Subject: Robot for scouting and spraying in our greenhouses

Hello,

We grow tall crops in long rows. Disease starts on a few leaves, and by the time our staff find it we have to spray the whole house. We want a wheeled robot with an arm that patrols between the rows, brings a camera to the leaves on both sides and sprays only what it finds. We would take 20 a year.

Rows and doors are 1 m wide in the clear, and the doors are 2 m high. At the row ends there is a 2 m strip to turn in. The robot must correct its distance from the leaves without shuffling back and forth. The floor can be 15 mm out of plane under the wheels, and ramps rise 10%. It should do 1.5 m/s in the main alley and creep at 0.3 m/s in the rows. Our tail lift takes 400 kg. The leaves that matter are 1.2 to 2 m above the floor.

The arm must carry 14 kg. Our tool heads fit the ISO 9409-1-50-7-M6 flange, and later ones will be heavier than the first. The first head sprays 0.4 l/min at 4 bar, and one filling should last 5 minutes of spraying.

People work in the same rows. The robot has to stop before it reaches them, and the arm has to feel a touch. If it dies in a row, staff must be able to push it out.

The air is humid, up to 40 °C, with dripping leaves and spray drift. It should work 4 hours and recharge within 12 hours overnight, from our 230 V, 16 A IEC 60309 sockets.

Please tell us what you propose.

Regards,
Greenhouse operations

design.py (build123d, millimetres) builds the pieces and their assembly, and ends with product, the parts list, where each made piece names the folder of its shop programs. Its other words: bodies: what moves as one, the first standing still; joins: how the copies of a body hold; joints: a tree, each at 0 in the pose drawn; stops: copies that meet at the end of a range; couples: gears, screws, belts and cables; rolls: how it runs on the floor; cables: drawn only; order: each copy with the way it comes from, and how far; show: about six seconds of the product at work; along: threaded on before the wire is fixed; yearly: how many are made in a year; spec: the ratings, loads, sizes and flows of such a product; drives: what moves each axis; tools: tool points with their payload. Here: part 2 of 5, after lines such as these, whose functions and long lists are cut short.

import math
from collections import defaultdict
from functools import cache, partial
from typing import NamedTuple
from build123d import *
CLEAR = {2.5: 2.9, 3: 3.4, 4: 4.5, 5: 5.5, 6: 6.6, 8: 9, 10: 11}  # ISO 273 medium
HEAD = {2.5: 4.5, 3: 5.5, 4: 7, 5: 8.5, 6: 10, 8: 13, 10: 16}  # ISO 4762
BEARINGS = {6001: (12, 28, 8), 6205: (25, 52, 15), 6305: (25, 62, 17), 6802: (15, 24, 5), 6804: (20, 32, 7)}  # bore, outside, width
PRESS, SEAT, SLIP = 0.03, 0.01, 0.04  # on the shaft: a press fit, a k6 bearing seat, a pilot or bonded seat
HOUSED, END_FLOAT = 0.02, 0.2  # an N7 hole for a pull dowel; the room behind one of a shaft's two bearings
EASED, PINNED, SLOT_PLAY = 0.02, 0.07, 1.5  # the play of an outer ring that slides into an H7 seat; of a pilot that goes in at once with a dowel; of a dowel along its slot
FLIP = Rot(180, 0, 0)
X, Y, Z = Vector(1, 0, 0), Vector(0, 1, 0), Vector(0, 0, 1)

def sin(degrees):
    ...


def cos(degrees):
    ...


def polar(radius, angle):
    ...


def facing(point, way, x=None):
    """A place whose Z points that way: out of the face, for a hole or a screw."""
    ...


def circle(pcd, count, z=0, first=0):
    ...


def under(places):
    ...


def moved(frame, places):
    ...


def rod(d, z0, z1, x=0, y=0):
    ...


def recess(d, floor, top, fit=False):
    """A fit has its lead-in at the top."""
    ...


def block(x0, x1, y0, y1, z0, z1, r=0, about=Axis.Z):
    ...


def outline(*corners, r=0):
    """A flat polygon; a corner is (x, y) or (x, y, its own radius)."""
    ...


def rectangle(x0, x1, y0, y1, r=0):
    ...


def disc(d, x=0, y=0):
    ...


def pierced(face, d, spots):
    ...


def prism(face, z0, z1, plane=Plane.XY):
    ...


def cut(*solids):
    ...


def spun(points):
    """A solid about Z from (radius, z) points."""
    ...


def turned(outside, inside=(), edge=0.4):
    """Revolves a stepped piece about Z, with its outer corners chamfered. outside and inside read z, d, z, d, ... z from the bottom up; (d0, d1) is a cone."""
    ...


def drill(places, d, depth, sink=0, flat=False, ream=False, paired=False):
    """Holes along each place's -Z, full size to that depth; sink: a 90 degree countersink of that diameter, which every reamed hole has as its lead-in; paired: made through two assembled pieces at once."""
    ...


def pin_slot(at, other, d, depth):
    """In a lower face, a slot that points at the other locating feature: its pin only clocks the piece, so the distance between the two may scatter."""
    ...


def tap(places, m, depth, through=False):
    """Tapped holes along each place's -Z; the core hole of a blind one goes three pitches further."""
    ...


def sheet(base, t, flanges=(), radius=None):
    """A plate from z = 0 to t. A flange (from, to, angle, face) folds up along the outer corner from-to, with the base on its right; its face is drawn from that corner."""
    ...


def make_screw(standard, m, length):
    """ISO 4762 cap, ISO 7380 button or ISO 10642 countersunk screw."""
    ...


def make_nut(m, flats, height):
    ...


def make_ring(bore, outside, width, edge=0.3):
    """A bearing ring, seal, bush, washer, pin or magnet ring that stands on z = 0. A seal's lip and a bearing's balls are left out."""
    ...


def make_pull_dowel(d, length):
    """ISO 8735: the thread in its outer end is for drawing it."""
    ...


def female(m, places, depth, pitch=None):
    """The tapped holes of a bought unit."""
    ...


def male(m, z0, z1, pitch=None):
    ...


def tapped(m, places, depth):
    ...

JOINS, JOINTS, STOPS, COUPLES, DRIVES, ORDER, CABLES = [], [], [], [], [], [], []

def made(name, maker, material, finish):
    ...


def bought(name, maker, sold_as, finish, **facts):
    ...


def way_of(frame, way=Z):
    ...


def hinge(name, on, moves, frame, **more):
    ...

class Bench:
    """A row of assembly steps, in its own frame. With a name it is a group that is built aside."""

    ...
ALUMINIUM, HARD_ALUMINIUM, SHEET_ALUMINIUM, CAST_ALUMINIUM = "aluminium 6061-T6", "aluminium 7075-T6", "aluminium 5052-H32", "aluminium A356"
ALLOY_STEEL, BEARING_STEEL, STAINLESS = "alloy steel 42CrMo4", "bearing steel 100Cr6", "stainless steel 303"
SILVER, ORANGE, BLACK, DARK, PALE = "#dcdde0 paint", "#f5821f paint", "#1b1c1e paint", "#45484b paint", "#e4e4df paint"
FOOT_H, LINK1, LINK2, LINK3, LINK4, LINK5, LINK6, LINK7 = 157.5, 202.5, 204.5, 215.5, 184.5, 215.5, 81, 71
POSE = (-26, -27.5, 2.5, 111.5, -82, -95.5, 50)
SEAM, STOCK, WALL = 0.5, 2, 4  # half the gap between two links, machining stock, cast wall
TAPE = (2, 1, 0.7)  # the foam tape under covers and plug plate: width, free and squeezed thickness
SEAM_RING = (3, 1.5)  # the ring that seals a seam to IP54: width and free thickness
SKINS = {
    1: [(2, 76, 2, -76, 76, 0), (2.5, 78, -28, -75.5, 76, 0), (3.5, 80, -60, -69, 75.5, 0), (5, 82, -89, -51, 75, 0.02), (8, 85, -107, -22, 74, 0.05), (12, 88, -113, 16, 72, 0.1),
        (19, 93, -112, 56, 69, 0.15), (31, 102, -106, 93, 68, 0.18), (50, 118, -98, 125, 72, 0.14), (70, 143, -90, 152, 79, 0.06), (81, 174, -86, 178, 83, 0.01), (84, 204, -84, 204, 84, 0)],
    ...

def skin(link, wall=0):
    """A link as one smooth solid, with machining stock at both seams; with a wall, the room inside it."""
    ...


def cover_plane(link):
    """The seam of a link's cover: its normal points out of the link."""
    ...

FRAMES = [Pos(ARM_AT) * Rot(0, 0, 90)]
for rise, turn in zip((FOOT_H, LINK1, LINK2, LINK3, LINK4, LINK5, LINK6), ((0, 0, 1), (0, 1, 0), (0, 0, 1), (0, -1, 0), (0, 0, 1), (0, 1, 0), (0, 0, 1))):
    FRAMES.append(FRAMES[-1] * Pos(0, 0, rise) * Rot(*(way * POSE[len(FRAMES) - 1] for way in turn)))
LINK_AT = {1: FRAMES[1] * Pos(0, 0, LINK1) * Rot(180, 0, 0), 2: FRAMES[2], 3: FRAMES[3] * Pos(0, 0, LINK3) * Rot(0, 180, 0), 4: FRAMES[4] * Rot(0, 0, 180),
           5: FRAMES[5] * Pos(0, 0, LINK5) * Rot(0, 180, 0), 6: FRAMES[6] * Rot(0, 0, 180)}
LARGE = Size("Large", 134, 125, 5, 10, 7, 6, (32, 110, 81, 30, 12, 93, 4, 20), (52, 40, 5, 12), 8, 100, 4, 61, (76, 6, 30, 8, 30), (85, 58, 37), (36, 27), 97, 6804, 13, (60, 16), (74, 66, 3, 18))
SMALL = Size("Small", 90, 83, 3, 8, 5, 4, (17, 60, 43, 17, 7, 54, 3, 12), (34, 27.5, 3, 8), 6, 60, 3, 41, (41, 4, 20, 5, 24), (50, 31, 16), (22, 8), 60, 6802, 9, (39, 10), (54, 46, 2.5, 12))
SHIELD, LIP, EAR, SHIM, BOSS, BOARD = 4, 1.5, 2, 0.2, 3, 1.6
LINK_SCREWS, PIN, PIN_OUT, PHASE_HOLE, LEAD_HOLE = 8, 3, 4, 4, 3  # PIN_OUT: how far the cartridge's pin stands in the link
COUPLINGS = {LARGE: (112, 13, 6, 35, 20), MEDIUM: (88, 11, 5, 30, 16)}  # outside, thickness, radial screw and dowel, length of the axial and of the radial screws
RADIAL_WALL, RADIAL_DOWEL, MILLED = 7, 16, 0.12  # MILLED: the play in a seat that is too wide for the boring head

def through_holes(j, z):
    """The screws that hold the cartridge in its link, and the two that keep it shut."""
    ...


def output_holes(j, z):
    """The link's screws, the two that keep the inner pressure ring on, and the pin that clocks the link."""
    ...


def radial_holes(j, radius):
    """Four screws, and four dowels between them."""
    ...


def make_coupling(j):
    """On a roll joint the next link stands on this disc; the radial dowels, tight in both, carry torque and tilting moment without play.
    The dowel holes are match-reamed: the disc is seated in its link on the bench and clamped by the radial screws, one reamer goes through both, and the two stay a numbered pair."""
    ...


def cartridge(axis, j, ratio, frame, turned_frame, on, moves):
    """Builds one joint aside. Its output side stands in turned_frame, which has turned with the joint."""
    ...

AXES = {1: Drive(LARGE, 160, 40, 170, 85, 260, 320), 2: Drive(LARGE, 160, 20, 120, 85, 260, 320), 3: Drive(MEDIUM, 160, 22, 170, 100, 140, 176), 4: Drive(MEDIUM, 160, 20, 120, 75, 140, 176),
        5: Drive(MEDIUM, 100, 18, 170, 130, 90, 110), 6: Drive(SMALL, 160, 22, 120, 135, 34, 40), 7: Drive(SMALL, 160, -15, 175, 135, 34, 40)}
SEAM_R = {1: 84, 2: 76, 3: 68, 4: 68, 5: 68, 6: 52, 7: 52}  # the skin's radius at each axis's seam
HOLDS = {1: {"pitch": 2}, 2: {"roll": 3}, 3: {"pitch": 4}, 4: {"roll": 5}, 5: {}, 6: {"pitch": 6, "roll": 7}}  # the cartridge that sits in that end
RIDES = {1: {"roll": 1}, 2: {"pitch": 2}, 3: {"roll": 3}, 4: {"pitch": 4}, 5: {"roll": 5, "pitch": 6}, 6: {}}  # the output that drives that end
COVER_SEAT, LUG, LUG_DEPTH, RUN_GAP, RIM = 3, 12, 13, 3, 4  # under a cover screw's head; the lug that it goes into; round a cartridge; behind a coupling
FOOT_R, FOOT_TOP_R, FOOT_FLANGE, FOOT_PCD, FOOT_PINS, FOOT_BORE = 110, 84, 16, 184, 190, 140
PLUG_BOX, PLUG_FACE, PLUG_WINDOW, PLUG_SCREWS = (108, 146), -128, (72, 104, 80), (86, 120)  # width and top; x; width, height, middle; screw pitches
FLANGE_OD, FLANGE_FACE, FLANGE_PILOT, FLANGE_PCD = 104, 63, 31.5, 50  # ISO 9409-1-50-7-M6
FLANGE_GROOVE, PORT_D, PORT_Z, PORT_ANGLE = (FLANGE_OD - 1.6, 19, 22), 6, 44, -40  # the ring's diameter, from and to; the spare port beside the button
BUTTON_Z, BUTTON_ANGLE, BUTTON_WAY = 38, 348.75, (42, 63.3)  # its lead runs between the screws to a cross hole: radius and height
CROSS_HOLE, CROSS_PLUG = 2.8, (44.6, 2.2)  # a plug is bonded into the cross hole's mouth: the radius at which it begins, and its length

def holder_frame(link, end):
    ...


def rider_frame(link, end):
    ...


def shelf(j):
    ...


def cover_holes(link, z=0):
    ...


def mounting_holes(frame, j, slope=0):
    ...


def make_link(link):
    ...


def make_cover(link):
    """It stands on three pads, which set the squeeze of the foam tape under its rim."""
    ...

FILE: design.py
def make_cover_tape(link):
    """It follows the edge of the link's cover face, which is z = 0."""
    seam = cover_plane(link)
    edge = seam.to_local_coords(max(skin(link).split(seam, Keep.BOTTOM).faces().filter_by(seam), key=lambda f: f.area).outer_wire())
    points, middle = [edge @ (k / 40) for k in range(40)], Face(edge).center()
    normals = [(b - a).cross(Z).normalized() for a, b in zip(points[-1:] + points, points[1:] + points[:1])]
    inset = lambda by: Wire([Edge.make_spline([p + n * math.copysign(by, n.dot(middle - p)) for p, n in zip(points, normals)], periodic=True)])
    with BuildPart() as tape:
        extrude(Face(inset(0.4), [inset(0.4 + TAPE[0])]), TAPE[1], Z)
    return tape.part


def foot_bolts(z):
    return circle(FOOT_PCD, 4, z, 45)


def scallops(z, half):
    """The room over the foot's screws, open to the outside."""
    wires = [Pos(FOOT_PCD / 2 - r, 0, level) * rectangle(0, 60, -r, r, r - 0.5).outer_wire() for level, r in ((z, half), (FOOT_H + 10, half + 2.5))]
    return [Rot(0, 0, angle) * Solid.make_loft(wires, ruled=True) for angle in range(45, 360, 90)]


def foot_body(bottom, top):
    """The flared foot with its plug box and the scallops for its four screws."""
    with BuildPart() as body:
        with BuildSketch(Plane.XZ):
            with BuildLine():
                Polyline((FOOT_TOP_R + 1.2, 115), (FOOT_TOP_R - 0.03 * (top - FOOT_H), top), (0, top), (0, bottom), (FOOT_R - 0.04 * bottom, bottom), (FOOT_R - 0.04 * FOOT_FLANGE, FOOT_FLANGE))
                TangentArc((FOOT_TOP_R + 1.2, 115), (FOOT_R - 0.04 * FOOT_FLANGE, FOOT_FLANGE), tangent=(1.2, 115 - FOOT_H))
            make_face()
        revolve(axis=Axis.Z)
        width, height = PLUG_BOX
        loft([Pos(0, 0, z) * rectangle(PLUG_FACE - STOCK - 0.025 * (height - z), -40, -(half := width / 2 + 0.025 * (height - z)), half, 8) for z in (bottom, height)], ruled=True)
        cut(*scallops(FOOT_FLANGE + STOCK, 12.5))
    return body.part


def foot_room():
    mount = FOOT_H - AXES[1].sunk
    with BuildPart() as room:
        add(spun([(0, -5), (FOOT_BORE / 2, -5), (FOOT_BORE / 2, FOOT_FLANGE - 3), (FOOT_R - 9, FOOT_FLANGE), (89.5, 52), (83, 82), (81, mount - shelf(LARGE) - 2), (LARGE.barrel / 2 - STOCK, mount - shelf(LARGE)),
                  (LARGE.barrel / 2 - STOCK, mount + STOCK), (FOOT_TOP_R - 4.5, mount + STOCK), (FOOT_TOP_R - 5, FOOT_H + 5), (0, FOOT_H + 5)]))
        add(block(PLUG_FACE + 8, -60, 5 - PLUG_BOX[0] / 2, PLUG_BOX[0] / 2 - 5, FOOT_FLANGE + 2, mount - shelf(LARGE) - 4, 5))
        add(block(PLUG_FACE + 8, -FOOT_TOP_R - 6, 12 - PLUG_BOX[0] / 2, PLUG_BOX[0] / 2 - 12, FOOT_FLANGE + 10, PLUG_BOX[1] - 6, 5))
        cut(*scallops(0, 17))
    return room.part


PLUG_AT = facing((PLUG_FACE, 0, PLUG_WINDOW[2]), -X, -Y)
PLUG_HOLES = [(x * PLUG_SCREWS[0] / 2, y * PLUG_SCREWS[1] / 2) for x in (-1, 1) for y in (-1, 1)]


def plug_window(more=0):
    x, y = PLUG_WINDOW[0] / 2 + more, PLUG_WINDOW[1] / 2 + more
    return rectangle(-x, x, -y, y, 9 + more)


def make_plug_tape():
    with BuildPart() as tape:
        extrude(plug_window(0.5 + TAPE[0]).cut(plug_window(0.5)).face(), TAPE[1], Z)
    return tape.part


def make_foot():
    mount = Pos(0, 0, FOOT_H - AXES[1].sunk)
    with BuildPart() as foot:
        add(foot_body(0, FOOT_H - SEAM))
        cut(foot_room())
        cut(mount * rod(LARGE.od + RUN_GAP, 0, 50), mount * recess(LARGE.barrel, -20, 0, True), PLUG_AT * block(-99, 99, -99, 99, 0, 20), PLUG_AT * prism(plug_window(), -10, 1))
        cut(PLUG_AT * prism(plug_window(TAPE[0] + 1), -TAPE[2], 1))
        mounting_holes(mount, LARGE, slope=2)
        drill(foot_bolts(FOOT_FLANGE + STOCK), 20, STOCK, flat=True)
        drill(foot_bolts(FOOT_FLANGE), CLEAR[10], FOOT_FLANGE + 1)
        first, second = circle(FOOT_PINS, 2, 0, 90)
        drill(under([first]), 6, 9, ream=True)
        pin_slot(second, first, 6, 9)
        tap([PLUG_AT * Pos(spot) for spot in PLUG_HOLES], 4, 7)
    return foot.part


def make_plug_plate():
    with BuildPart() as plate:
        sheet(pierced(pierced(rectangle(-48, 48, -66, 66, 6), CLEAR[4], PLUG_HOLES), 25.2, [(-17, -32), (17, -32)]), 2)
    return plate.part


def make_panel_device(thread, panel, depth, head):
    """A socket, switch or button for a round panel hole: its head (d, z, d, z, ...) stands on z = 0, its thread and body hang below."""
    with BuildPart() as device:
        turned((-depth, thread - 2, -panel - 9, thread, 0, *head), edge=1)
    return device.part


def flange_holes(z):
    """ISO 9409-1: seven M6 and a pin hole."""
    places = circle(FLANGE_PCD, 8, z)
    return places[1:], places[:1]


BUTTON_AT = facing((*polar(FLANGE_OD / 2, BUTTON_ANGLE), BUTTON_Z), (*polar(1, BUTTON_ANGLE), 0))
PORT_AT = Rot(0, 0, PORT_ANGLE) * Pos(0, 0, PORT_Z - BUTTON_Z) * BUTTON_AT


def make_flange_housing():
    floor = AXES[7].reach
    free, _, pin = output_holes(SMALL, LINK7)
    bolts, key = flange_holes(LINK7)
    with BuildPart() as housing:
        turned((SEAM, FLANGE_OD, 52, (FLANGE_OD, FLANGE_OD - 5), floor + 3, (FLANGE_OD - 5, FLANGE_OD - 18), LINK7 - 4, FLANGE_FACE, LINK7),
               (SEAM, SMALL.od + 6, floor, SMALL.link[4], LINK7 - 5, FLANGE_PILOT, LINK7), 0.5)
        cut(rod(FLANGE_OD + 2, *FLANGE_GROOVE[1:]).cut(rod(*FLANGE_GROOVE)))
        drill([PORT_AT], PORT_D, (FLANGE_OD - SMALL.od) / 2 - 2)
        drill(free, HEAD[4] + 0.5, LINK7 - floor - SMALL.link[3], flat=True)
        drill(free, CLEAR[4], LINK7 - floor + 1)
        drill(under(output_holes(SMALL, floor)[2]), PIN + 1, 3.6, ream=True)
        tap(bolts, 6, LINK7 - floor, through=True)
        drill(key, 6, 6.6, ream=True)
        drill([BUTTON_AT], 18, 2, flat=True)
        drill([BUTTON_AT], 4, 4.5)
        drill([Pos(0, 0, BUTTON_WAY[1] - BUTTON_Z) * BUTTON_AT * Pos(0, 0, -2)], CROSS_HOLE, (FLANGE_OD - SMALL.link[4]) / 2 - 1)
        drill(under(circle(2 * BUTTON_WAY[0], 1, floor, BUTTON_ANGLE)), 5, 4.3, flat=True)
    return housing.part


def make_port_plug():
    with BuildPart() as plug:
        turned((-3.5, PORT_D + 0.04, 0, PORT_D + 4, 1.2), edge=0.3)
    return plug.part


made("Foot", make_foot, CAST_ALUMINIUM, SILVER)
made("Plug plate", make_plug_plate, SHEET_ALUMINIUM, DARK)
made("Flange housing", make_flange_housing, ALUMINIUM, SILVER)
for k in SKINS:
    made(f"Link {k}", partial(make_link, k), CAST_ALUMINIUM, SILVER)
FOAM_TAPE = f"self-adhesive EPDM foam tape {TAPE[0]} x {TAPE[1]}, gasket"
COVER_NAMES = {2: "Shoulder cover", 4: "Elbow cover", 5: "Forearm cover", 6: "Wrist cover"}
for k, name in COVER_NAMES.items():
    made(name, partial(make_cover, k), "PA12", SILVER if k == 5 else ORANGE)
    bought(f"{name} tape", partial(make_cover_tape, k), FOAM_TAPE, "black rubber", material="foam")
bought("Plug plate tape", make_plug_tape, FOAM_TAPE, "black rubber", material="foam")
for r in set(SEAM_R.values()):
    bought(f"Seam ring {2 * r}", partial(make_ring, 2 * (r - SEAM_RING[0]) - 1, 2 * r - 1, SEAM_RING[1], 0), f"self-adhesive face seal ring, EPDM foam with a PTFE running face, {2 * r - 1} x {SEAM_RING[1]}", "black rubber", material="foam")
for _, _, m, _, _ in COUPLINGS.values():
    bought(f"Pull dowel {m}", partial(make_pull_dowel, m, RADIAL_DOWEL), f"hardened dowel pin with inner thread, ISO 8735, {m}x{RADIAL_DOWEL}", "steel", material=BEARING_STEEL)
for j in COUPLINGS:
    made(f"{j.name} coupling", partial(make_coupling, j), HARD_ALUMINIUM, "aluminium")
bought("Arm socket", partial(make_panel_device, 25, 2, 26, (30, 4, 26, 22)), "circular hybrid socket M25, keyed, 48 V 30 A and bus", "nickel", grams=70, threads=male(25, 0, -11, 1.5))
bought("Lock nut M25", partial(make_nut, 25, 29, 4), "lock nut M25x1.5", "nickel", material="brass C360", grams=8, threads=female(25, [Pos(0, 0, 4)], 4, 1.5))
bought("Port plug", make_port_plug, f"sealing plug for a {PORT_D} mm hole", "grey plastic", material="PA6")
bought("Cross hole plug", partial(make_ring, 0, CROSS_HOLE - 0.1, CROSS_PLUG[1]), f"sealing plug for a {CROSS_HOLE} mm hole", "grey plastic", material="PA6")
bought("Flange button", partial(make_ring, 0, 17.9, 3.5, 1), "membrane push button 24 V, lit", "#1f9d55 plastic", grams=2)


HOLDERS = {1: FRAMES[0] * Pos(0, 0, FOOT_H - AXES[1].sunk), **{axis: LINK_AT[k] * holder_frame(k, end) for k in SKINS for end, axis in HOLDS[k].items()}}
RIDERS = {7: FRAMES[7] * Pos(0, 0, -AXES[7].sunk), **{axis: LINK_AT[k] * rider_frame(k, end) for k in SKINS for end, axis in RIDES[k].items()}}
LINKS = ["frame", *(f"link {k}" for k in AXES)]


def sides(axis):
    """The bodies that hold a cartridge and ride on it. A6 sits in the wrist and turns it against the forearm."""
    return (LINKS[axis], LINKS[axis - 1]) if axis == 6 else (LINKS[axis - 1], LINKS[axis])


def build_arm():
    """The arm goes together from the foot up; gives the copy of the flange housing."""
    plugs = Bench(FRAMES[0] * PLUG_AT, name="plug plate")
    plugs.fit("Plug plate")
    plugs.fit("Arm socket", [Pos(x, -32, 2) for x in (-17, 17)])
    plugs.fit("Lock nut M25", [Pos(x, -32, -4) * Rot(0, 0, 30) for x in (-17, 17)], -Z, 30)
    foot = Bench(FRAMES[0])
    links = {0: foot.fit("Foot")}
    foot.screws(10, 35, foot_bolts(FOOT_FLANGE))
    foot.fit("Plug plate tape", PLUG_AT * Pos(0, 0, -TAPE[2]), -X, 10, join=(links[0], "glue"))
    foot.take(plugs, -X, 40)
    foot.screws(4, 8, [PLUG_AT * Pos(*spot, 2) for spot in PLUG_HOLES], "ISO7380")
    for axis, d in AXES.items():
        j, name, body = d.size, f"A{axis}", LINKS[axis]
        holder, rider = sides(axis)
        joint, motor, gear = cartridge(name, j, d.ratio, HOLDERS[axis], RIDERS[axis], holder, rider)
        seat, output = Bench(HOLDERS[axis], holder, "wrist" if axis == 6 else None), Bench(RIDERS[axis], rider)
        if axis == 6:
            links[6] = seat.fit("Link 6", HOLDERS[axis].inverse() * LINK_AT[axis])
        seat.fit(f"Seam ring {2 * SEAM_R[axis]}", Pos(0, 0, d.sunk - SEAM), travel=30, join=(links[6 if axis == 6 else axis - 1], "glue"))
        seat.take(joint, Z, 130)
        seat.screws(j.m, int(j.clamp) // 10 * 10 + 10, through_holes(j, j.clamp)[0])
        if axis in (1, 3, 5):  # coupling and link come as a match-reamed pair
            outside, thick, m, length, radial = COUPLINGS[j]
            coupling, (screws, dowels) = output.fit(f"{j.name} coupling"), radial_holes(j, outside / 2 + RADIAL_WALL)
            output.screws(j.link[1], length, output_holes(j, j.out + thick)[0])
            links[axis] = output.fit(f"Link {axis}", RIDERS[axis].inverse() * LINK_AT[axis], travel=70)
            for at in dowels:
                dowel = output.fit(f"Pull dowel {m}", at * Pos(0, 0, -RADIAL_DOWEL), Vector(way_of(at)), 50, join=(coupling, "press"))
                JOINS.append([dowel, links[axis], "press"])
            output.screws(m, radial, screws, sunk=50)
        else:
            if axis == 6:
                output.take(seat, -Z, 150)
            else:
                links[axis] = output.fit("Flange housing" if axis == 7 else f"Link {axis}", RIDERS[axis].inverse() * LINK_AT.get(axis, FRAMES[7]), travel=70 if axis == 7 else 130)
            output.screws(j.link[1], j.link[2], output_holes(j, j.out + j.link[3])[0])
        angle = POSE[axis - 1]
        hinge(name, LINKS[axis - 1], body, FRAMES[axis] * Rot(0 if axis % 2 else 90 if axis == 4 else -90, 0, 0), range=[-d.limit - angle, d.limit - angle])
        COUPLES.append({"follows": f"{name} rotor", "drive": name, "ratio": (d.ratio + 1) * (1 if axis % 2 or axis == 4 else -1), "between": gear, "unit": True})
        DRIVES.append({"joint": name, "by": motor, "rated": d.rated, "peak": d.peak, "speed": d.speed, "brake": True})
    Bench(FRAMES[7] * BUTTON_AT, "link 7").fit("Flange button", Pos(0, 0, -2), travel=10, join=(links[7], "glue"))
    Bench(FRAMES[7] * PORT_AT, "link 7").fit("Port plug", travel=10, join=(links[7], "press"))
    Bench(FRAMES[7] * facing((*polar(CROSS_PLUG[0], BUTTON_ANGLE), BUTTON_WAY[1]), (*polar(1, BUTTON_ANGLE), 0)), "link 7").fit("Cross hole plug", travel=10, join=(links[7], "glue"))
    for k, name in COVER_NAMES.items():
        cover = Bench(LINK_AT[k], LINKS[k])
        cover.fit(f"{name} tape", cover_plane(k).location, cover_plane(k).z_dir, 20, join=(links[k], "glue"))
        cover.fit(name, way=cover_plane(k).z_dir)
        cover.screws(4, 10, cover_holes(k, COVER_SEAT))
    return links[7]


# ---------------------------------------------------------------- mecanum wheels; Z is the axle and points outward
WHEEL_R, TRACK_WIDTH, WHEELBASE, BASE_X = 127, 640, 750, 20
ROLLERS, ROLLER_R, ROLLER_END_R, ROLLER_L, ROLLER_SLANT = 12, 17, 11.5, 100, 45
CORE_L, CORE_END, CORE_WAIST, PIN_D, TAB_SPAN, BUSH = 102, 17, 25, 8, 105, (10, 10, 15, 0.9)  # the bush: outside, length, flange, its thickness
PLATE_GAP, PLATE_T, PLATE_HOLE, PLATE_PCD, TAB_ROOT, TAB = 92, 5, 92, 115, 85, 8.5
TAB_BEND, TOOTH_LAND, GULLET_R = 10, 7, 6  # the tab's inside radius, the flat behind it at the tip, and the radius at the bottom of the gap
HUB_D, HUB_WEB, AXLE_D, KEY = 130, (-44, -8), 25, (8, 7, 4)  # the key to DIN 6885: width, height, depth in the shaft
ROLLER_AT = WHEEL_R - ROLLER_R
PIN_L, PIN_SCREW = TAB_SPAN + 2 * PLATE_T + 0.4, (5, 8, 11.8)  # the pin passes both tabs and their coat; its screws' thread, length and flange


def wheel_bolts(z):
    return circle(PLATE_PCD, 6, z, 30)


def roller_frames(hand):
    return [Rot(0, 0, 360 * k / ROLLERS) * Pos(ROLLER_AT, 0, 0) * Rot(-hand * ROLLER_SLANT, 0, 0) for k in range(ROLLERS)]


def make_wheel_plate(hand):
    """The outer face is z = 0. Each tooth carries a tab that is square to its roller, and the gap between two teeth ends in a wide round gullet; the pin's hole is reamed after bending."""
    outer_face, tab_face = PLATE_GAP / 2 + PLATE_T, TAB_SPAN / 2 + PLATE_T
    corner = -hand * (tab_face / cos(ROLLER_SLANT) - outer_face)
    hole, tip = (outer_face - tab_face * cos(ROLLER_SLANT)) / sin(ROLLER_SLANT), ROLLER_AT + TAB
    root, length, gullet = TAB_ROOT, tip - TAB_ROOT, corner + hand * (TOOTH_LAND + GULLET_R)
    tooth = [(tip, corner + hand * TOOTH_LAND), (tip, corner), (root, corner), (root, gullet, GULLET_R), (root - 2.5 * GULLET_R, gullet, GULLET_R)]
    teeth = [Rot(0, 0, 360 * k / ROLLERS * -hand) for k in range(ROLLERS)]
    face = outline(*((*tuple((turn * Pos(p[:2])).position)[:2], *p[2:]) for turn in teeth for p in tooth))
    tab = outline((0, 0), (length, 0), (length, hole + TAB, TAB - 0.5), (length - 2 * TAB, hole + TAB, TAB - 0.5), (0, TOOTH_LAND))
    ends = [(root, corner), (tip, corner)]
    if hand > 0:
        tab, ends = Pos(length, 0) * tab.mirror(Plane.YZ), ends[::-1]
    with BuildPart() as plate:
        sheet(pierced(pierced(face, PLATE_HOLE + 0.3, [(0, 0)]), CLEAR[6], [tuple(at.position)[:2] for at in wheel_bolts(0)]), PLATE_T,
              [(*((turn * Pos(p)).position for p in ends), ROLLER_SLANT, tab) for turn in teeth], TAB_BEND)
        drill([FLIP * Pos(0, 0, -outer_face) * at * Pos(0, 0, tab_face) for at in roller_frames(hand)], PIN_D, PLATE_T + 1, ream=True)
    return plate.part


def keyway(shaft_d, key=KEY):
    return shaft_d / 2 + key[1] - key[2] + (0.3 if key[0] > 6 else 0.2)


def make_wheel_hub():
    half = PLATE_GAP / 2
    with BuildPart() as hub:
        turned((-half - PLATE_T, PLATE_HOLE, -half, HUB_D, half, PLATE_HOLE, half + PLATE_T), (-half - PLATE_T, PLATE_HOLE - 6, HUB_WEB[0], AXLE_D + SLIP, HUB_WEB[1], PLATE_HOLE - 6, half + PLATE_T), 0.6)
        cut(block(0, keyway(AXLE_D), -KEY[0] / 2, KEY[0] / 2, *HUB_WEB))
        tap(wheel_bolts(half) + under(wheel_bolts(-half)), 6, 15)
    return hub.part


def make_roller_core():
    half = CORE_L / 2
    with BuildPart() as core:
        turned((-half, CORE_END, 5 - half, (CORE_END, CORE_WAIST), -14, CORE_WAIST, 14, (CORE_WAIST, CORE_END), half - 5, CORE_END, half), (-half, BUSH[0], half), 0.3)
    return core.part


def tyre_envelope():
    """The barrel whose outline follows the wheel's circle."""
    half = ROLLER_L / 2
    rim = Edge.make_three_point_arc((ROLLER_END_R, 0, -half), (ROLLER_R, 0, 0), (ROLLER_END_R, 0, half))
    return Solid.revolve(Face(Wire([rim, *Wire.make_polygon([(ROLLER_END_R, 0, half), (0, 0, half), (0, 0, -half), (ROLLER_END_R, 0, -half)], close=False).edges()])), 360, Axis.Z)


def make_roller_tyre():
    core = make_roller_core()
    with BuildPart() as tyre:
        add(tyre_envelope())
        cut(core, rod(BUSH[0] + 2, -CORE_L, CORE_L))
    return tyre.part


def make_roller_pin():
    """Its full diameter bears in both tabs. The screws seat on its ends, and their flanges only keep it in."""
    with BuildPart() as pin:
        turned((-PIN_L / 2, PIN_D - SLIP, PIN_L / 2), edge=0.3)
        tap([Pos(0, 0, PIN_L / 2), Pos(0, 0, -PIN_L / 2) * FLIP], PIN_SCREW[0], PIN_SCREW[1] + 3)
    return pin.part


def make_pin_screw():
    """ISO 7380-2."""
    m, length, flange = PIN_SCREW
    plain = make_screw("ISO7380", m, length)
    with BuildPart() as screw:
        add([plain, spun([(m / 2, 0), (flange / 2, 0), (flange / 2, 0.7), (m / 2, 1.2)])])
    return screw.part


def make_roller_bush():
    outside, length, flange, thick = BUSH
    with BuildPart() as bush:
        turned((thick - length, outside + 0.04, 0, flange, thick), (thick - length, PIN_D + 0.02, thick), 0.2)
    return bush.part


def make_key(length, section=KEY):
    with BuildPart() as key:
        with BuildSketch(Plane.YZ):
            SlotOverall(length, section[0], rotation=90)
        extrude(amount=section[1])
    return key.part


# ---------------------------------------------------------------- wheel gearboxes; z = 0 lies on the drive housing, Y is up
class Gear(NamedTuple):
    module: float
    teeth: int
    hand: int
    z0: float
    z1: float

    pitch = property(lambda g: g.module * g.teeth / cos(HELIX))
    outside = property(lambda g: round(g.pitch + 2 * g.module, 1))
    lead = property(lambda g: g.hand * math.pi * g.pitch * cos(HELIX) / sin(HELIX))


HELIX, PRESSURE_ANGLE, BACKLASH = 15, 20, 0.12
MOTOR_PINION, FIRST_WHEEL, SECOND_PINION, AXLE_WHEEL = Gear(1.25, 16, 1, 16, 28), Gear(1.25, 79, -1, 17, 27), Gear(2, 16, -1, 28, 46), Gear(2, 78, 1, 29, 45)
GEARBOX_Y, CASE_FLOOR, CASE_H, COVER_T, CASE_WALL, MOTOR_UP = 185, 15, 47, 18, 12, 80
FIRST_SPAN, SECOND_SPAN = (MOTOR_PINION.pitch + FIRST_WHEEL.pitch) / 2, (SECOND_PINION.pitch + AXLE_WHEEL.pitch) / 2
LAY_ANGLE = 90 + math.degrees(math.acos((SECOND_SPAN ** 2 + MOTOR_UP ** 2 - FIRST_SPAN ** 2) / (2 * SECOND_SPAN * MOTOR_UP)))
AXLE, MOTOR, LAYSHAFT = (0, 0), (0, MOTOR_UP), polar(SECOND_SPAN, LAY_ANGLE)
CASE_ROUNDS = {AXLE: 97, MOTOR: 60, LAYSHAFT: 65}
RIB_ANGLE, RIB_DEPTH = 36, 9
WHEEL_Z = TRACK_WIDTH / 2 - GEARBOX_Y
SIDE_SCREWS = [(55, 58), (10, 110), (-15, 58), (-95, 98)]
MOTOR_D, MOTOR_L, MOTOR_PILOT, MOTOR_PCD, MOTOR_SHAFT, WHEEL_SEAT, LAY_SEAT, SEAL = 80, 150, 40, 63, 10, 30, 18, (32, 42, 4)
KEY_SEATS = ((WHEEL_SEAT, 37, 14), (AXLE_D, WHEEL_Z + sum(HUB_WEB) / 2 - 1, 28))  # shaft, middle, length
AXLE_FOOT, AXLE_END = 3, WHEEL_Z + HUB_WEB[1] - 1
INNER_BEARING, OUTER_BEARING = 6205, 6305  # the wheel overhangs them, so the outer one carries three times its load
INNER_TOP, OUTER_TOP = AXLE_FOOT + BEARINGS[INNER_BEARING][2], CASE_H + BEARINGS[OUTER_BEARING][2]
AXLE_WHEEL_HUB, COVER_BOSS, COVER_BOSS_TOP = 36, 66, OUTER_TOP + 2 + SEAL[2]  # the outer bearing stands on that hub; the boss holds the seal, behind the wheel and under the side plate
PINION_KEY, PINION_KEY_L, PINION_PLAY = (3, 3, 1.8), 10, 0.02  # to DIN 6885: width, height, depth in the shaft
PINION_KEY_AT = Pos(MOTOR_SHAFT / 2 - PINION_KEY[2], 0, (MOTOR_PINION.z0 + MOTOR_PINION.z1) / 2)


def in_wall(centre, angle):
    x, y = polar(CASE_ROUNDS[centre] - CASE_WALL + 5, angle)
    return centre[0] + x, centre[1] + y


LONG_SCREWS = [in_wall(AXLE, 22), in_wall(MOTOR, 60), in_wall(LAYSHAFT, 110), in_wall(LAYSHAFT, 190)]
SHORT_SCREWS = [in_wall(AXLE, a) for a in (210, 250, 290, 335)]
CASE_PINS = [in_wall(AXLE, 0), in_wall(LAYSHAFT, 150)]


def spots(points, z):
    return [Pos(*p, z) for p in points]


def case_outline(inset=0):
    """Three rounds and the tangents between them."""
    rounds, edges = [(Vector(c), r - inset) for c, r in CASE_ROUNDS.items()], []
    normals = [math.degrees(math.atan2((b - a).Y, (b - a).X) - math.acos((p - q) / (b - a).length)) for (a, p), (b, q) in zip(rounds, rounds[1:] + rounds[:1])]
    for k, (centre, r) in enumerate(rounds):
        start, sweep, (after, q) = normals[k - 1], (normals[k] - normals[k - 1]) % 360, rounds[(k + 1) % 3]
        edges += [Edge.make_three_point_arc(*(centre + Vector(polar(r, start + sweep * f)) for f in (0, 0.5, 1))), Edge.make_line(centre + Vector(polar(r, normals[k])), after + Vector(polar(q, normals[k])))]
    return Face(Wire(edges))


def rib_pockets():
    pocket = outline((36, -7), (80, -21.5), (80, 21.5), (36, 7), r=5.5)
    return [Rot(0, 0, 270 + RIB_ANGLE * k) * pocket for k in range(-2, 3)]


def case_bores():
    """Centre, diameter, floor and whether it is a fit, from the inside."""
    return [(AXLE, BEARINGS[INNER_BEARING][1] + EASED, AXLE_FOOT - END_FLOAT, True), (AXLE, 40, AXLE_FOOT - 1, False), (LAYSHAFT, 28 + EASED, CASE_FLOOR - 8 - END_FLOAT, True), (LAYSHAFT, 23, CASE_FLOOR - 9, False), (MOTOR, MOTOR_PILOT, -0.5, True)]


def cover_bores():
    """The same for the cover, with the depth from its inner face."""
    return [(AXLE, BEARINGS[OUTER_BEARING][1] + EASED, OUTER_TOP - CASE_H, True), (AXLE, SEAL[1] - 3, COVER_BOSS_TOP - CASE_H + 0.5, False), (LAYSHAFT, 28 + EASED, 8, True), (LAYSHAFT, 23, 9, False)]


def motor_screws(z):
    return moved(Pos(MOTOR), circle(MOTOR_PCD, 4, z, 45))


def make_gear_case():
    with BuildPart() as case:
        extrude(case_outline(), CASE_H, Z)
        cut(prism(case_outline(CASE_WALL), CASE_FLOOR, CASE_H), *(prism(pocket, 0, RIB_DEPTH) for pocket in rib_pockets()))
        cut(*(Pos(centre) * recess(d, floor, CASE_FLOOR, fit) for centre, d, floor, fit in case_bores()))
        drill(motor_screws(CASE_FLOOR), HEAD[5] + 1, 5.5, flat=True)
        drill(motor_screws(CASE_FLOOR), CLEAR[5], CASE_FLOOR + 1)
        drill(spots(LONG_SCREWS, CASE_H), CLEAR[6], CASE_H + 1)
        tap(spots(SHORT_SCREWS, CASE_H), 6, 15)
        drill(spots(CASE_PINS, CASE_H), 5, 10, ream=True)
    return case.part


def make_gear_cover(rear=False):
    """The case is packed with grease, and cover and motor are laid in sealant, which isn't drawn."""
    top = CASE_H + COVER_T
    with BuildPart() as cover:
        extrude(Pos(0, 0, CASE_H) * case_outline(), COVER_T, Z)
        add(rod(COVER_BOSS, top, COVER_BOSS_TOP))
        cut(*(Pos(*centre, CASE_H) * FLIP * recess(d, -depth, 0, fit) for centre, d, depth, fit in cover_bores()), recess(SEAL[1], COVER_BOSS_TOP - SEAL[2], COVER_BOSS_TOP, True))
        drill(spots(LONG_SCREWS + SHORT_SCREWS, top), HEAD[6] + 1, 6.5, flat=True)
        drill(spots(LONG_SCREWS + SHORT_SCREWS, top), CLEAR[6], COVER_T + 1)
        if not rear:  # the rear covers swing clear of the side plates and stay closed
            tap(spots(SIDE_SCREWS, top), 8, COVER_T, through=True)
        near, far = spots(CASE_PINS, CASE_H)
        drill(under([near]), 5, 10, ream=True)
        pin_slot(far, near, 5, 10)
    return cover.part


def cut_teeth(g):
    """Involute helical teeth: at the gear's lower face, the middle of a tooth lies on +X."""
    pressure = math.atan(math.tan(math.radians(PRESSURE_ANGLE)) / cos(HELIX))
    base, root, tip = g.pitch / 2 * math.cos(pressure), g.pitch / 2 - 1.25 * g.module, g.outside / 2 + 0.5

    def flank(r, side):
        roll = math.acos(min(base / r, 1))
        half = math.pi / 2 / g.teeth - BACKLASH / g.pitch + math.tan(pressure) - pressure - math.tan(roll) + roll
        return polar(r, side * (180 / g.teeth - math.degrees(half)))
    down, up = ([flank(root + (tip - root) * k / 4, side) for k in range(5)] for side in (-1, 1))
    curve = lambda points: Edge.make_spline([Vector(p) for p in points]) if base > root else Edge.make_three_point_arc(*points[::2])
    gap = Wire([curve(down), Edge.make_line(down[4], up[4]), curve(up[::-1]), Edge.make_line(up[0], down[0])])
    groove = Solid.make_loft([Pos(0, 0, z) * Rot(0, 0, 360 * (z - g.z0) / g.lead) * gap for z in (g.z0 - 0.25, (g.z0 + g.z1) / 2, g.z1 + 0.25)])
    cut(*(Rot(0, 0, 360 * (k + 0.5) / g.teeth) * groove for k in range(g.teeth)))


def meshed(gear, turn, other, direction):
    """How far the other gear, which lies in that direction, is turned to mesh with this one."""
    turn += 360 * (other.z0 - gear.z0) / gear.lead
    return direction + 180 + 180 / other.teeth + (direction - turn) * gear.teeth / other.teeth


def make_motor_pinion():
    g = MOTOR_PINION
    with BuildPart() as pinion:
        turned((g.z0, g.outside, g.z1), (g.z0, MOTOR_SHAFT, g.z1), 0.3)
        cut(block(0, keyway(MOTOR_SHAFT, PINION_KEY), -PINION_KEY[0] / 2, PINION_KEY[0] / 2, g.z0, g.z1))
        cut_teeth(g)
    return pinion.part


def make_first_wheel():
    g = FIRST_WHEEL
    with BuildPart() as wheel:
        turned((g.z0, g.outside, g.z1), (g.z0, LAY_SEAT, g.z1), 0.3)
        cut_teeth(g)
    return wheel.part


def make_layshaft():
    g = SECOND_PINION
    with BuildPart() as shaft:
        turned((CASE_FLOOR - 8, 12 + SEAT, CASE_FLOOR, 16, FIRST_WHEEL.z0, LAY_SEAT + PRESS + 0.01, FIRST_WHEEL.z1, 24, g.z0, g.outside, g.z1, 16, CASE_H, 12 + SEAT, CASE_H + 8), edge=0.3)
        cut_teeth(g)
    return shaft.part


def make_axle_wheel():
    g = AXLE_WHEEL
    with BuildPart() as wheel:
        turned((g.z0, g.outside, g.z1, AXLE_WHEEL_HUB, CASE_H), (g.z0, WHEEL_SEAT, CASE_H), 0.3)
        cut(block(0, keyway(WHEEL_SEAT), -KEY[0] / 2, KEY[0] / 2, g.z0, CASE_H))
        drill(circle(96, 6, g.z1, 30), 25, g.z1 - g.z0 + 1)
        cut_teeth(g)
    return wheel.part


def make_axle():
    with BuildPart() as axle:
        turned((AXLE_FOOT, AXLE_D + SEAT, INNER_TOP, 31, 24, 38, AXLE_WHEEL.z0, WHEEL_SEAT + PRESS + 0.01, CASE_H - 0.5, AXLE_D + SEAT, OUTER_TOP, AXLE_D - 0.02, AXLE_END))
        cut(*(Pos(d / 2 - KEY[2], 0, z) * make_key(length) for d, z, length in KEY_SEATS))
        tap([Pos(0, 0, AXLE_END)], 10, 22)
    return axle.part

def make_axle_sleeve():
    """The lip seal runs on it, and the end screw clamps hub, sleeve, bearing and axle wheel through it."""
    with BuildPart() as sleeve:
        turned((OUTER_TOP, SEAL[0], WHEEL_Z + HUB_WEB[0]), (OUTER_TOP, AXLE_D + SLIP, WHEEL_Z + HUB_WEB[0]), 0.6)
    return sleeve.part


def make_end_washer():
    with BuildPart() as washer:
        turned((0, 42, 6), (0, CLEAR[10], 6), 0.8)
    return washer.part


def make_wheel_motor():
    with BuildPart() as motor:
        turned((-MOTOR_L, MOTOR_D - 14, 22 - MOTOR_L, MOTOR_D, 0, MOTOR_PILOT - SLIP, 3), (-MOTOR_L, 0, -60, MOTOR_SHAFT + 3.2, 3), 1)
        tapped(5, circle(MOTOR_PCD, 4, 0, 45), 13)
    return motor.part


def make_wheel_motor_shaft():
    """The pinion slides on by hand, up to the shoulder. The key carries the torque, and retaining compound the helix's 130 N of thrust."""
    seat = PINION_KEY_AT * make_key(PINION_KEY_L, PINION_KEY)
    with BuildPart() as shaft:
        turned((-59, MOTOR_SHAFT + 3, MOTOR_PINION.z0, MOTOR_SHAFT - PINION_PLAY, MOTOR_PINION.z1), edge=0.5)
        cut(seat)
    return shaft.part


# ---------------------------------------------------------------- drive housings; x = 0 is over the axle
TUB_FRONT, TUB_BACK, TUB_TOP, TUB_BAND, TUB_FOOT, TUB_FLOOR, TUB_WALL, TUB_END, TUB_DRAFT = -170, 134, 268, 240, -122, 145, 5, 12, 0.03
LID_T, LID_SCREWS = 6, [(x, y) for x in (-150, -55, 110) for y in (-179, 179)]
HATCH, HATCH_RIM, HATCH_Z = (-152, 22, 132), 13, TUB_TOP + LID_T  # from, to, half its width: clear of bridge and long beams
HATCH_SCREWS = [(x, y) for x in (HATCH[0] + 6, sum(HATCH[:2]) / 2, HATCH[1] - 6) for y in (6 - HATCH[2], HATCH[2] - 6)] + [(HATCH[0] + 6, 0), (HATCH[1] - 6, 0)]
GLANDS = {"left feed": (-15, -42), "stop": (-15, -14), "bus": (-15, 14), "right feed": (-15, 42), "speed": (-42, 0)}
RESISTOR, RESISTOR_AT, RESISTOR_SCREWS = (29, 50, 16), [(-15, -88), (-15, 88)], [(0, -18), (0, 18)]
WHEEL_BOARD, WHEEL_BOARD_HOLES, WHEEL_BOARD_AT, WHEEL_BOARD_DROP = (76, 88), [(x, y) for x in (-33, 33) for y in (-39, 39)], [(-95, -60), (-95, 60)], 3
HEAT_PAD = (-28, 22.5, -30, 28, 3.5)  # it fills the gap from a board's bare side to the hatch, clear of the plugs' pins: x and y on the board, free thickness
WHEEL_SOCKETS = {"supply": (0, 35), "motor": (29, 0), "resistor": (-32, 26), "brake": (22.5, -39), "encoder": (12.5, -39), "stop in": (-2, -39), "stop on": (-18, -39), "bus in": (-33, -25), "bus on": (-33, -15)}
WHEEL_BOARD_PEGS = [(side * 8.02, 32.67) for side in (-1, 1)] + [(31.33, side * 10.87) for side in (-1, 1)]  # of the two Mega-Fit headers
RIBS, RIB_PITCH, RIB_H = 11, 30, 4
# The rear drive unit swings on two trunnions, so that all four wheels stay loaded on a floor that is up to 17 mm out of plane
SWING, PIVOT_Z, TRUNNION, TRUNNION_SEAT = 1.5, 235, (20, 45), 25  # degrees either way; the pin's diameter and length; its depth in the housing
PIVOT_FACES, PIVOT_BOSS = (TUB_FRONT - 4, TUB_BACK + 2), (44, 35)  # the bosses' milled faces; their width and length
CLIP_AT, CLIP = (-20, -152), (5, 10, 2)  # for the scanner's lead: bore, its distance from the screw, band


def gearbox_frame(side):
    return facing((0, side * GEARBOX_Y, WHEEL_R), side * Y, -side * X)


def tub_profile(inset, top):
    """The housing seen along the axle, with draft on every wall."""
    lean = lambda z: inset + TUB_DRAFT * (TUB_TOP - z)
    return outline((TUB_FRONT + lean(top), top), (TUB_FRONT + lean(TUB_BAND), TUB_BAND + inset / 3, 14 - inset), (TUB_FOOT + inset / 1.5, TUB_FLOOR + inset, 16 - inset),
                   (TUB_BACK - lean(TUB_FLOOR), TUB_FLOOR + inset, 14 - inset), (TUB_BACK - lean(top), top))


def drafted_ends(half):
    """All that lies between two end walls which are that far from the middle at the top."""
    return prism(outline(*((side * (half - TUB_DRAFT * (TUB_TOP - z)), z) for side, z in ((-1, 100), (1, 100), (1, 300), (-1, 300)))), -200, 200, Plane.YZ)


def pivot_frames():
    """On the bosses' faces, with Z pointing out of the housing and Y up."""
    return [facing((x, 0, PIVOT_Z), way * X, way * Y) for x, way in zip(PIVOT_FACES, (-1, 1))]


def pivot_bosses(top):
    """They run from the rim down past the trunnions, with draft and with stock on their faces."""
    width, length = PIVOT_BOSS
    section = lambda x, z, grow: Pos(0, 0, z) * rectangle(*sorted((x - math.copysign(length, x), x + math.copysign(STOCK + grow, x))), -width / 2 - grow, width / 2 + grow, 4).outer_wire()
    low = PIVOT_Z - width / 2
    return [Solid.make_loft([section(x, low, 0), section(x, top, TUB_DRAFT * (top - low))], ruled=True) for x in PIVOT_FACES]


def tub_room(top, swings=False):
    room = (prism(tub_profile(TUB_WALL, top), -200, 200, Plane.XZ) & drafted_ends(GEARBOX_Y - TUB_END + 2)).solid()
    room = room.fillet(5, [e for e in room.edges() if abs(e.center().Y) > 160 and e.center().Z < top - 1])
    return room.cut(*pivot_bosses(top)).solid() if swings else room


def tub_body(swings=False):
    """With stock on the rim and on both ends."""
    top = TUB_TOP + STOCK
    rib = outline((TUB_FRONT + 2, TUB_BAND + 3), (TUB_FOOT - RIB_H - 3, TUB_FLOOR + 8), (TUB_FOOT + 8, TUB_FLOOR + 3), (TUB_FRONT + 30, TUB_BAND + 3))
    blade = prism(outline((-2, TUB_FLOOR), (2, TUB_FLOOR), (4, TUB_BAND + 4), (-4, TUB_BAND + 4)), -200, 0, Plane.YZ) & prism(rib, -5, 5, Plane.XZ)
    with BuildPart() as tub:
        add(prism(tub_profile(0, top), -200, 200, Plane.XZ) & drafted_ends(GEARBOX_Y + 5))
        add([Pos(0, (k - (RIBS - 1) / 2) * RIB_PITCH) * blade for k in range(RIBS)])
        if swings:
            add(pivot_bosses(top))
    return tub.part


def make_drive_housing(swings=False):
    body = tub_body(swings)
    with BuildPart() as housing:
        add(body)
        cut(tub_room(TUB_TOP + 5, swings))
        add(block(*PIVOT_FACES, -GEARBOX_Y, GEARBOX_Y, 0, TUB_TOP), mode=Mode.INTERSECT)
        if swings:
            drill(pivot_frames(), TRUNNION[0] - PRESS, TRUNNION_SEAT + 0.6, ream=True)
        for side in (-1, 1):
            cut(gearbox_frame(side) * rod(MOTOR_D + 4, -TUB_END - 4, 1, *MOTOR))
            tap(moved(gearbox_frame(side), spots(LONG_SCREWS, 0)), 6, TUB_END + 1, through=True)
        tap(spots(LID_SCREWS, TUB_TOP), 5, 11)
    return housing.part


def board_spots():
    return [(x + u, y + v) for x, y in WHEEL_BOARD_AT for u, v in WHEEL_BOARD_HOLES]


def hatch_outline(inset=0):
    return rectangle(HATCH[0] + inset, HATCH[1] - inset, inset - HATCH[2], HATCH[2] - inset, 6)


def resistor_screws():
    return [(x + u, y + v) for x, y in RESISTOR_AT for u, v in RESISTOR_SCREWS]


def make_drive_lid():
    """It is laid in sealant, which isn't drawn."""
    face = rectangle(TUB_FRONT - 3, TUB_BACK + 1, RELIEF[2] - SIDE_Y, SIDE_Y - RELIEF[2], 8).cut(hatch_outline(HATCH_RIM)).face()
    with BuildPart() as lid:
        sheet(pierced(face, CLEAR[5], LID_SCREWS), LID_T)
        tap(spots([CLIP_AT, *HATCH_SCREWS], LID_T), 4, LID_T, through=True)
    return lid.part


def make_drive_hatch():
    """It carries and cools both boards and their braking resistors, and lifts out with the robot standing whole. Its sealant isn't drawn."""
    with BuildPart() as hatch:
        sheet(hatch_outline(), LID_T)
        drill(spots(HATCH_SCREWS + resistor_screws(), LID_T), CLEAR[4], LID_T + 1)
        tap(spots(board_spots(), LID_T), 3, LID_T, through=True)
        tap(spots(GLANDS.values(), LID_T), 16, LID_T, through=True)
    return hatch.part


def make_wheel_board():
    with BuildPart() as board:
        extrude(pierced(pierced(rectangle(-WHEEL_BOARD[0] / 2, WHEEL_BOARD[0] / 2, -WHEEL_BOARD[1] / 2, WHEEL_BOARD[1] / 2, 2), 3.2, WHEEL_BOARD_HOLES), 3, WHEEL_BOARD_PEGS), BOARD, Z)
    return board.part


def make_heat_pad():
    """It lies on the hatch, which is z = 0."""
    with BuildPart() as pad:
        extrude(rectangle(*HEAT_PAD[:4]), HEAT_PAD[4], Z)
    return pad.part


def make_cable_clip():
    """The screw stands on the origin, and the cable runs along X."""
    bore, reach, band = CLIP
    eye = facing((0, reach, bore / 2 + band), X)
    with BuildPart() as clip:
        add([block(-5, 5, -5, reach, 0, band), eye * rod(bore + 2 * band - 0.2, -5, 5)])
        cut(eye * rod(bore, -5, 5), rod(CLEAR[4], 0, band))
    return clip.part


def make_gland():
    with BuildPart() as gland:
        turned((-8, 16, 0, 15.2, 5.5, 21.2, 19, (21.2, 15.2), 25), (-8, 9, 25))
        add(make_nut(12, 19, 3.5))
    return gland.part


# ---------------------------------------------------------------- chassis and subframe
SIDE_Y, SIDE_T, SIDE_HALF, SIDE_Z = GEARBOX_Y + CASE_H + COVER_T, 10, 550, (168, 285)
SIDE_REAR, RELIEF = 575, (242, 510, 2.5)  # a side plate's rear end; from, to and depth of the room that is milled in it for the swinging gear cover
PIVOT_T, PIVOT_PLATE, PIVOT_SCREWS, PIVOT_WINDOW = 16, (180, 268), (194, 224, 254), (110, 205, 22)  # heights of edges and screws; from, to and rim of a window
PIVOT_BUSH, PIVOT_FLOAT, SWING_STOP, SWING_STOP_X = (24, 32, 2), 0.25, (20, 6), 315  # outside, flange, its thickness; a stop's diameter and height
TRAY_T, TRAY_HALF, TRAY_SCREWS, PACK = 3, 215, (-180, -60, 60, 180), (205, 232, 100)
PACK_TOP, POD_WAY_Z, POD_GROMMET, CHASSIS_EARTH = SIDE_Z[0] + PACK[2], 267, (22, 16), (-25, -60)
PACK_AT, PACK_SCREWS = [(x, y) for x in (-PACK[0] / 2 - 3, PACK[0] / 2 + 3) for y in (-120, 120)], [(-70, 0), (70, 0)]
POD, POD_AT, POD_BOLTS, POD_SCREWS, POD_T = (285, 104, 51), (-62, 233), [(x, y) for x in (-68, 62) for y in (-29, 29)], [(-112, -28), (112, -28)], 3
CHARGER_H = 38  # so flat that a pod's face stands out no further than the scanners' centres, and they see past it
GASKET, POD_CABLES = (3, 2), {"pack": (-4, 5), "mains": (4, 6)}  # foam gaskets, free and squeezed; height in the grommet and diameter
BRIDGE_HALF, BRIDGE_T, BRIDGE_SCREWS = 315, 8, (-280, -100, 100, 225)
BEAM_Y, BEAM, BEAM_WALL, STRIP_T, GUSSET_T, GUSSET_PITCH, CROSS_BEAMS = 145, (50, 75), 3, 6, 5, 250, (-470, 470)
FRAME_L, FRAME_W, FRAME_Z, PROFILE = 1250, 600, 400, 45
BEAM_Z, BRIDGE_TOP, HANGER_T, HANGER_BOLT = FRAME_Z - STRIP_T - BEAM[1], SIDE_Z[1] + BRIDGE_T, 5, 340
CROSS_BEAM_H = 50  # a drive hatch lifts and slides out under it
CROSS_BEAM_HOLES = (20, 96)  # diameter, and how far from the middle
SLEEVE_D = 16
HANGERS = [(10, 70, 1), (-262, 70, -1), (242, 175, -1)]  # x, width, outboard or inboard
SCANNER_AT, SCANNER, SCANNER_Z, SCANNER_SCREWS, SCANNER_TAB = (-583, 4), (133, 133, 138), 187, [(45, 205), (45, 305), (-45, 305)], (200, 270, 51)
POSTS = [(x * (FRAME_L - PROFILE) / 2, y * (FRAME_W - PROFILE) / 2) for x in (-1, 0, 1) for y in (-1, 1)]


def side_frame(side):
    """On a side plate's inner face, with Z outward and Y up."""
    return facing((BASE_X, side * SIDE_Y, 0), side * Y, -side * X)


def gearbox_screws(side):
    """Those of the front gear cover."""
    return [(x + side * WHEELBASE / 2, y + WHEEL_R) for x, y in SIDE_SCREWS]


def pivot_screws(side):
    out = PIVOT_BUSH[2] + PIVOT_FLOAT + PIVOT_T / 2
    return [(side * (x + math.copysign(out, x) - WHEELBASE / 2), z) for x in PIVOT_FACES for z in PIVOT_SCREWS]


def side_relief(side):
    return rectangle(*sorted(-side * x for x in RELIEF[:2]), SIDE_Z[0] - 14, SIDE_Z[1] + 14, 12)


def pod_bolts():
    return [(POD_AT[0] + x, POD_AT[1] + y) for x, y in POD_BOLTS]


def scanner_tab_screws():
    return [(SCANNER_AT[0] + SCANNER_TAB[2], z) for z in (SCANNER_TAB[0] + 15, SCANNER_TAB[1] - 15)]


def make_side_plate(side):
    (low, high), front, rear = SIDE_Z, side * SIDE_HALF, -side * SIDE_REAR
    face = outline((front, high), (front, low, 12), (rear, low, 12), (rear, high), r=3)
    with BuildPart() as plate:
        sheet(pierced(pierced(face, CLEAR[8], gearbox_screws(side)), POD_GROMMET[0], [(POD_AT[0], POD_WAY_Z)]), SIDE_T)
        cut(prism(side_relief(side), 0, RELIEF[2]))
        drill(spots(pivot_screws(side), SIDE_T), CLEAR[8], SIDE_T + 1, sink=18.4)
        tap(spots(scanner_tab_screws(), SIDE_T), 6, SIDE_T, through=True)
        tap(spots(pod_bolts(), SIDE_T), 8, SIDE_T, through=True)
        tap([facing((-side * x, high, SIDE_T / 2), Y) for x in BRIDGE_SCREWS] + [facing((x, low, SIDE_T / 2), -Y) for x in TRAY_SCREWS], 5, 13.5)
    return plate.part


def make_pivot_plate():
    """It stands between the side plates, with Y up, and carries one trunnion's bush on its face z = 0."""
    (low, high), (near, far, rim) = PIVOT_PLATE, PIVOT_WINDOW
    face = rectangle(-SIDE_Y, SIDE_Y, low, high).cut(*(rectangle(*sorted((side * near, side * far)), low + rim, high - rim, 15) for side in (-1, 1))).face()
    with BuildPart() as plate:
        sheet(face, PIVOT_T)
        drill([Pos(0, PIVOT_Z) * FLIP], PIVOT_BUSH[0], PIVOT_T + 1, ream=True)
        tap([facing((side * SIDE_Y, z, PIVOT_T / 2), side * X) for side in (-1, 1) for z in PIVOT_SCREWS], 8, 19)
    return plate.part


def make_pivot_bush():
    outside, flange, thick = PIVOT_BUSH
    with BuildPart() as bush:
        turned((-thick, flange, 0, outside + 0.04, PIVOT_T), (-thick, TRUNNION[0] + 0.08, PIVOT_T), 0.4)
    return bush.part


def swing_stops():
    """Over the end walls of the rear housing."""
    return [(SWING_STOP_X, side * (GEARBOX_Y - TUB_END / 2)) for side in (-1, 1)]


def make_swing_stop():
    with BuildPart() as stop:
        turned((-BRIDGE_T, 6, 0, *SWING_STOP), edge=0.3)
    return stop.part


def pack_screws():
    return [(x + u, y + v) for x, y in PACK_AT for u, v in PACK_SCREWS]


def tray_screws():
    return [(x, side * (SIDE_Y + SIDE_T / 2)) for x in TRAY_SCREWS for side in (-1, 1)]


def make_pack_tray():
    """It is screwed under the side plates and drops out with all four packs; two walls stiffen it across the robot."""
    x, y, ear, edge = TRAY_HALF, SIDE_Y - 6, TRAY_HALF - 2 * TRAY_T - 1, SIDE_Y + SIDE_T
    corners = [(-ear, edge), (ear, edge), (ear, y), (x, y), (x, -y), (ear, -y), (ear, -edge), (-ear, -edge), (-ear, -y), (-x, -y), (-x, y), (-ear, y)]
    wall = outline((0, 0), (2 * y, 0), (2 * y, 42, 5), (0, 42, 5))
    with BuildPart() as tray:
        sheet(pierced(pierced(outline(*corners), CLEAR[6], pack_screws()), CLEAR[5], tray_screws()), TRAY_T, [(corners[k], corners[k + 1], 90, wall) for k in (3, 9)])
    return tray.part


def make_case(length, width, height, holes, m=6, r=5, fins=0):
    """A bought box that stands on z = 0, with tapped holes in its bottom and cooling grooves in its top."""
    with BuildPart() as case:
        add(block(-length / 2, length / 2, -width / 2, width / 2, 0, height, r))
        tapped(m, under(spots(holes, 0)), 2 * m)
        if fins:
            cut(*(block(x - 2.5, x + 2.5, -width, width, height - 10, height) for x in ((k - (fins - 1) / 2) * (length - 30) / fins for k in range(fins))))
    return case.part


def case_unit(name, sold_as, finish, grams, size, holes, m=6, **more):
    bought(name, partial(make_case, *size, holes, m, **more), sold_as, finish, grams=grams, threads=female(m, under(spots(holes, 0)), 2 * m))


def make_side_pod():
    """Its face is z = 0; the four walls reach back to the gasket, and top and bottom lap over the ends. The corners are welded shut with their reliefs; the welds aren't drawn."""
    (length, height, depth), gap = POD, 2 * POD_T + 1
    rim, root = depth - GASKET[1], 2 * POD_T + 0.5
    wall = lambda span, ear: outline((0, 0), (span, 0), (span, root), (span + ear, root), (span + ear, rim), (-ear, rim), (-ear, root), (0, root))
    x, y = length / 2, height / 2
    corners = [(-x + gap, y), (x - gap, y), (x - gap, y - gap), (x, y - gap), (x, gap - y), (x - gap, gap - y), (x - gap, -y), (gap - x, -y), (gap - x, gap - y), (-x, gap - y), (-x, y - gap), (gap - x, y - gap)]
    face = pierced(pierced(outline(*corners), CLEAR[8], POD_BOLTS), CLEAR[5], POD_SCREWS)
    with BuildPart() as pod:
        sheet(face, POD_T, [(corners[k], corners[k + 1], 90, wall(math.dist(corners[k], corners[k + 1]), gap if k in (0, 6) else gap - POD_T - 0.2)) for k in (3, 9, 0, 6)])
    return pod.part


def make_gasket(length, width, band, r=0):
    x, y = length / 2, width / 2
    with BuildPart() as gasket:
        extrude(rectangle(-x, x, -y, y, r).cut(rectangle(band - x, x - band, band - y, y - band, max(r - band, 0))).face(), GASKET[0], Z)
    return gasket.part


def make_charger():
    with BuildPart() as charger:
        add(block(-125, 125, -40, 40, 0, CHARGER_H, 4))
        cut(*(block(x - 9, x + 9, y - 9 - 9 * (y < 0), y + 9 + 9 * (y > 0), 0, CHARGER_H) for x, y in POD_BOLTS))
        tapped(5, under(spots(POD_SCREWS, 0)), 10)
    return charger.part


def hanger_frame(x, outboard, side):
    """The outer corner of a hanger lies along X, and its foot toward -Y."""
    return Pos(x, side * (BEAM_Y + BEAM[0] * (outboard > 0)), BRIDGE_TOP) * Rot(0, 0, 180 * (side * outboard > 0))


def hanger_holes(width):
    """In the foot, and along the leg."""
    return [(way * (width / 2 - 17), -32) for way in (-1, 1)], [0] if width < 100 else [30 - width / 2, width / 2 - 30]


def make_hanger(width):
    foot, leg = hanger_holes(width)
    upright = pierced(outline((0, 0), (width, 0), (width, 66, 4), (0, 66, 4)), CLEAR[10], [(width / 2 + x, HANGER_BOLT - BRIDGE_TOP) for x in leg])
    with BuildPart() as hanger:
        sheet(pierced(outline((-width / 2, 0), (-width / 2, -48, 4), (width / 2, -48, 4), (width / 2, 0)), CLEAR[6], foot), HANGER_T, [((-width / 2, 0), (width / 2, 0), 90, upright)], 6)
    return hanger.part


def bridge_screws():
    return [(BASE_X + x, side * (SIDE_Y + SIDE_T / 2)) for x in BRIDGE_SCREWS for side in (-1, 1)]


def make_bridge():
    face = pierced(rectangle(BASE_X - BRIDGE_HALF, BASE_X + BRIDGE_HALF, -SIDE_Y - SIDE_T - 2, SIDE_Y + SIDE_T + 2, 5), CLEAR[5], bridge_screws())
    with BuildPart() as bridge:
        sheet(face.cut(rectangle(-200, -50, -170, 170, 30), rectangle(-10, 130, -130, 130, 30)).face(), BRIDGE_T)
        tap([Pos(0, 0, BRIDGE_T - BRIDGE_TOP) * hanger_frame(x, out, side) * Pos(p) for x, width, out in HANGERS for side in (-1, 1) for p in hanger_holes(width)[0]], 6, BRIDGE_T, through=True)
        tap(spots([CHASSIS_EARTH, *swing_stops()], BRIDGE_T), 6, BRIDGE_T, through=True)
    return bridge.part


def beam_bolts():
    return [(x + u, out) for x, width, out in HANGERS for u in hanger_holes(width)[1]]


def make_beam(length, height, bolts=()):
    """Box section along X."""
    with BuildPart() as beam:
        with BuildSketch(Plane.YZ):
            RectangleRounded(BEAM[0], height, 1)
            Rectangle(BEAM[0] - 2 * BEAM_WALL, height - 2 * BEAM_WALL, mode=Mode.SUBTRACT)
        extrude(amount=length / 2, both=True)
        if bolts:
            drill([facing((x, -BEAM[0] / 2, HANGER_BOLT - BEAM_Z - BEAM[1] / 2), -Y) for x, _ in bolts], SLEEVE_D, BEAM[0] + 1)
    return beam.part


def make_cross_beam():
    (d, out), tube = CROSS_BEAM_HOLES, make_beam(2 * BEAM_Y, CROSS_BEAM_H)
    with BuildPart() as beam:
        add(tube)
        drill([facing((way * out, -BEAM[0] / 2, 0), -Y) for way in (-1, 1)], d, BEAM[0] + 1)
    return beam.part


def make_crush_sleeve():
    with BuildPart() as sleeve:
        extrude(pierced(disc(SLEEVE_D), SLEEVE_D - 5, [(0, 0)]), BEAM[0], Z)
    return sleeve.part


def make_strip():
    with BuildPart() as strip:
        sheet(pierced(rectangle(-FRAME_L / 2, FRAME_L / 2, BEAM_Y + 6, FRAME_W / 2, 2), CLEAR[8], [p for p in POSTS if p[1] > 0]), STRIP_T)
    return strip.part


def make_gusset(closed):
    """Drawn across the robot; at the ends it also closes the beam."""
    web, top = BEAM_Y + BEAM[0], BEAM_Z + BEAM[1]
    inner = [(BEAM_Y, top), (BEAM_Y, BEAM_Z)] if closed else [(web, top), (web, BEAM_Z + 2)]
    with BuildPart() as gusset:
        sheet(outline(*inner, (web + 4, inner[1][1]), (FRAME_W / 2 - 1, top - 4), (FRAME_W / 2 - 1, top)), GUSSET_T)
    return gusset.part


def make_grommet(hole, bore, t):
    with BuildPart() as grommet:
        turned((-t, hole + 0.04, 0, hole + 8, 2.5), (-t, bore, 2.5), 0.7)
    return grommet.part


def make_pod_grommet():
    """A membrane level with its lip seals round both cables."""
    ring = make_grommet(*POD_GROMMET, SIDE_T)
    with BuildPart() as grommet:
        add([ring, rod(POD_GROMMET[1] + 2, -1, 2.5)])
        cut(*(rod(d, -1, 2.5, 0, -up) for up, d in POD_CABLES.values()))
    return grommet.part


def grommet(name, hole, bore, t):
    bought(name, partial(make_grommet, hole, bore, t), f"rubber cable grommet {hole} x {bore} for a {t} mm wall", "black rubber", material="rubber EPDM")


def make_earth_lug():
    """Its teeth cut through the coat; it has a screw of its own."""
    with BuildPart() as lug:
        add([rod(12, 0, 1), block(0, 12, -2.5, 2.5, 0, 1), block(9, 18, -2.6, 2.6, 0, 5, 2, Axis.X)])
        cut(rod(CLEAR[6], 0, 1))
    return lug.part
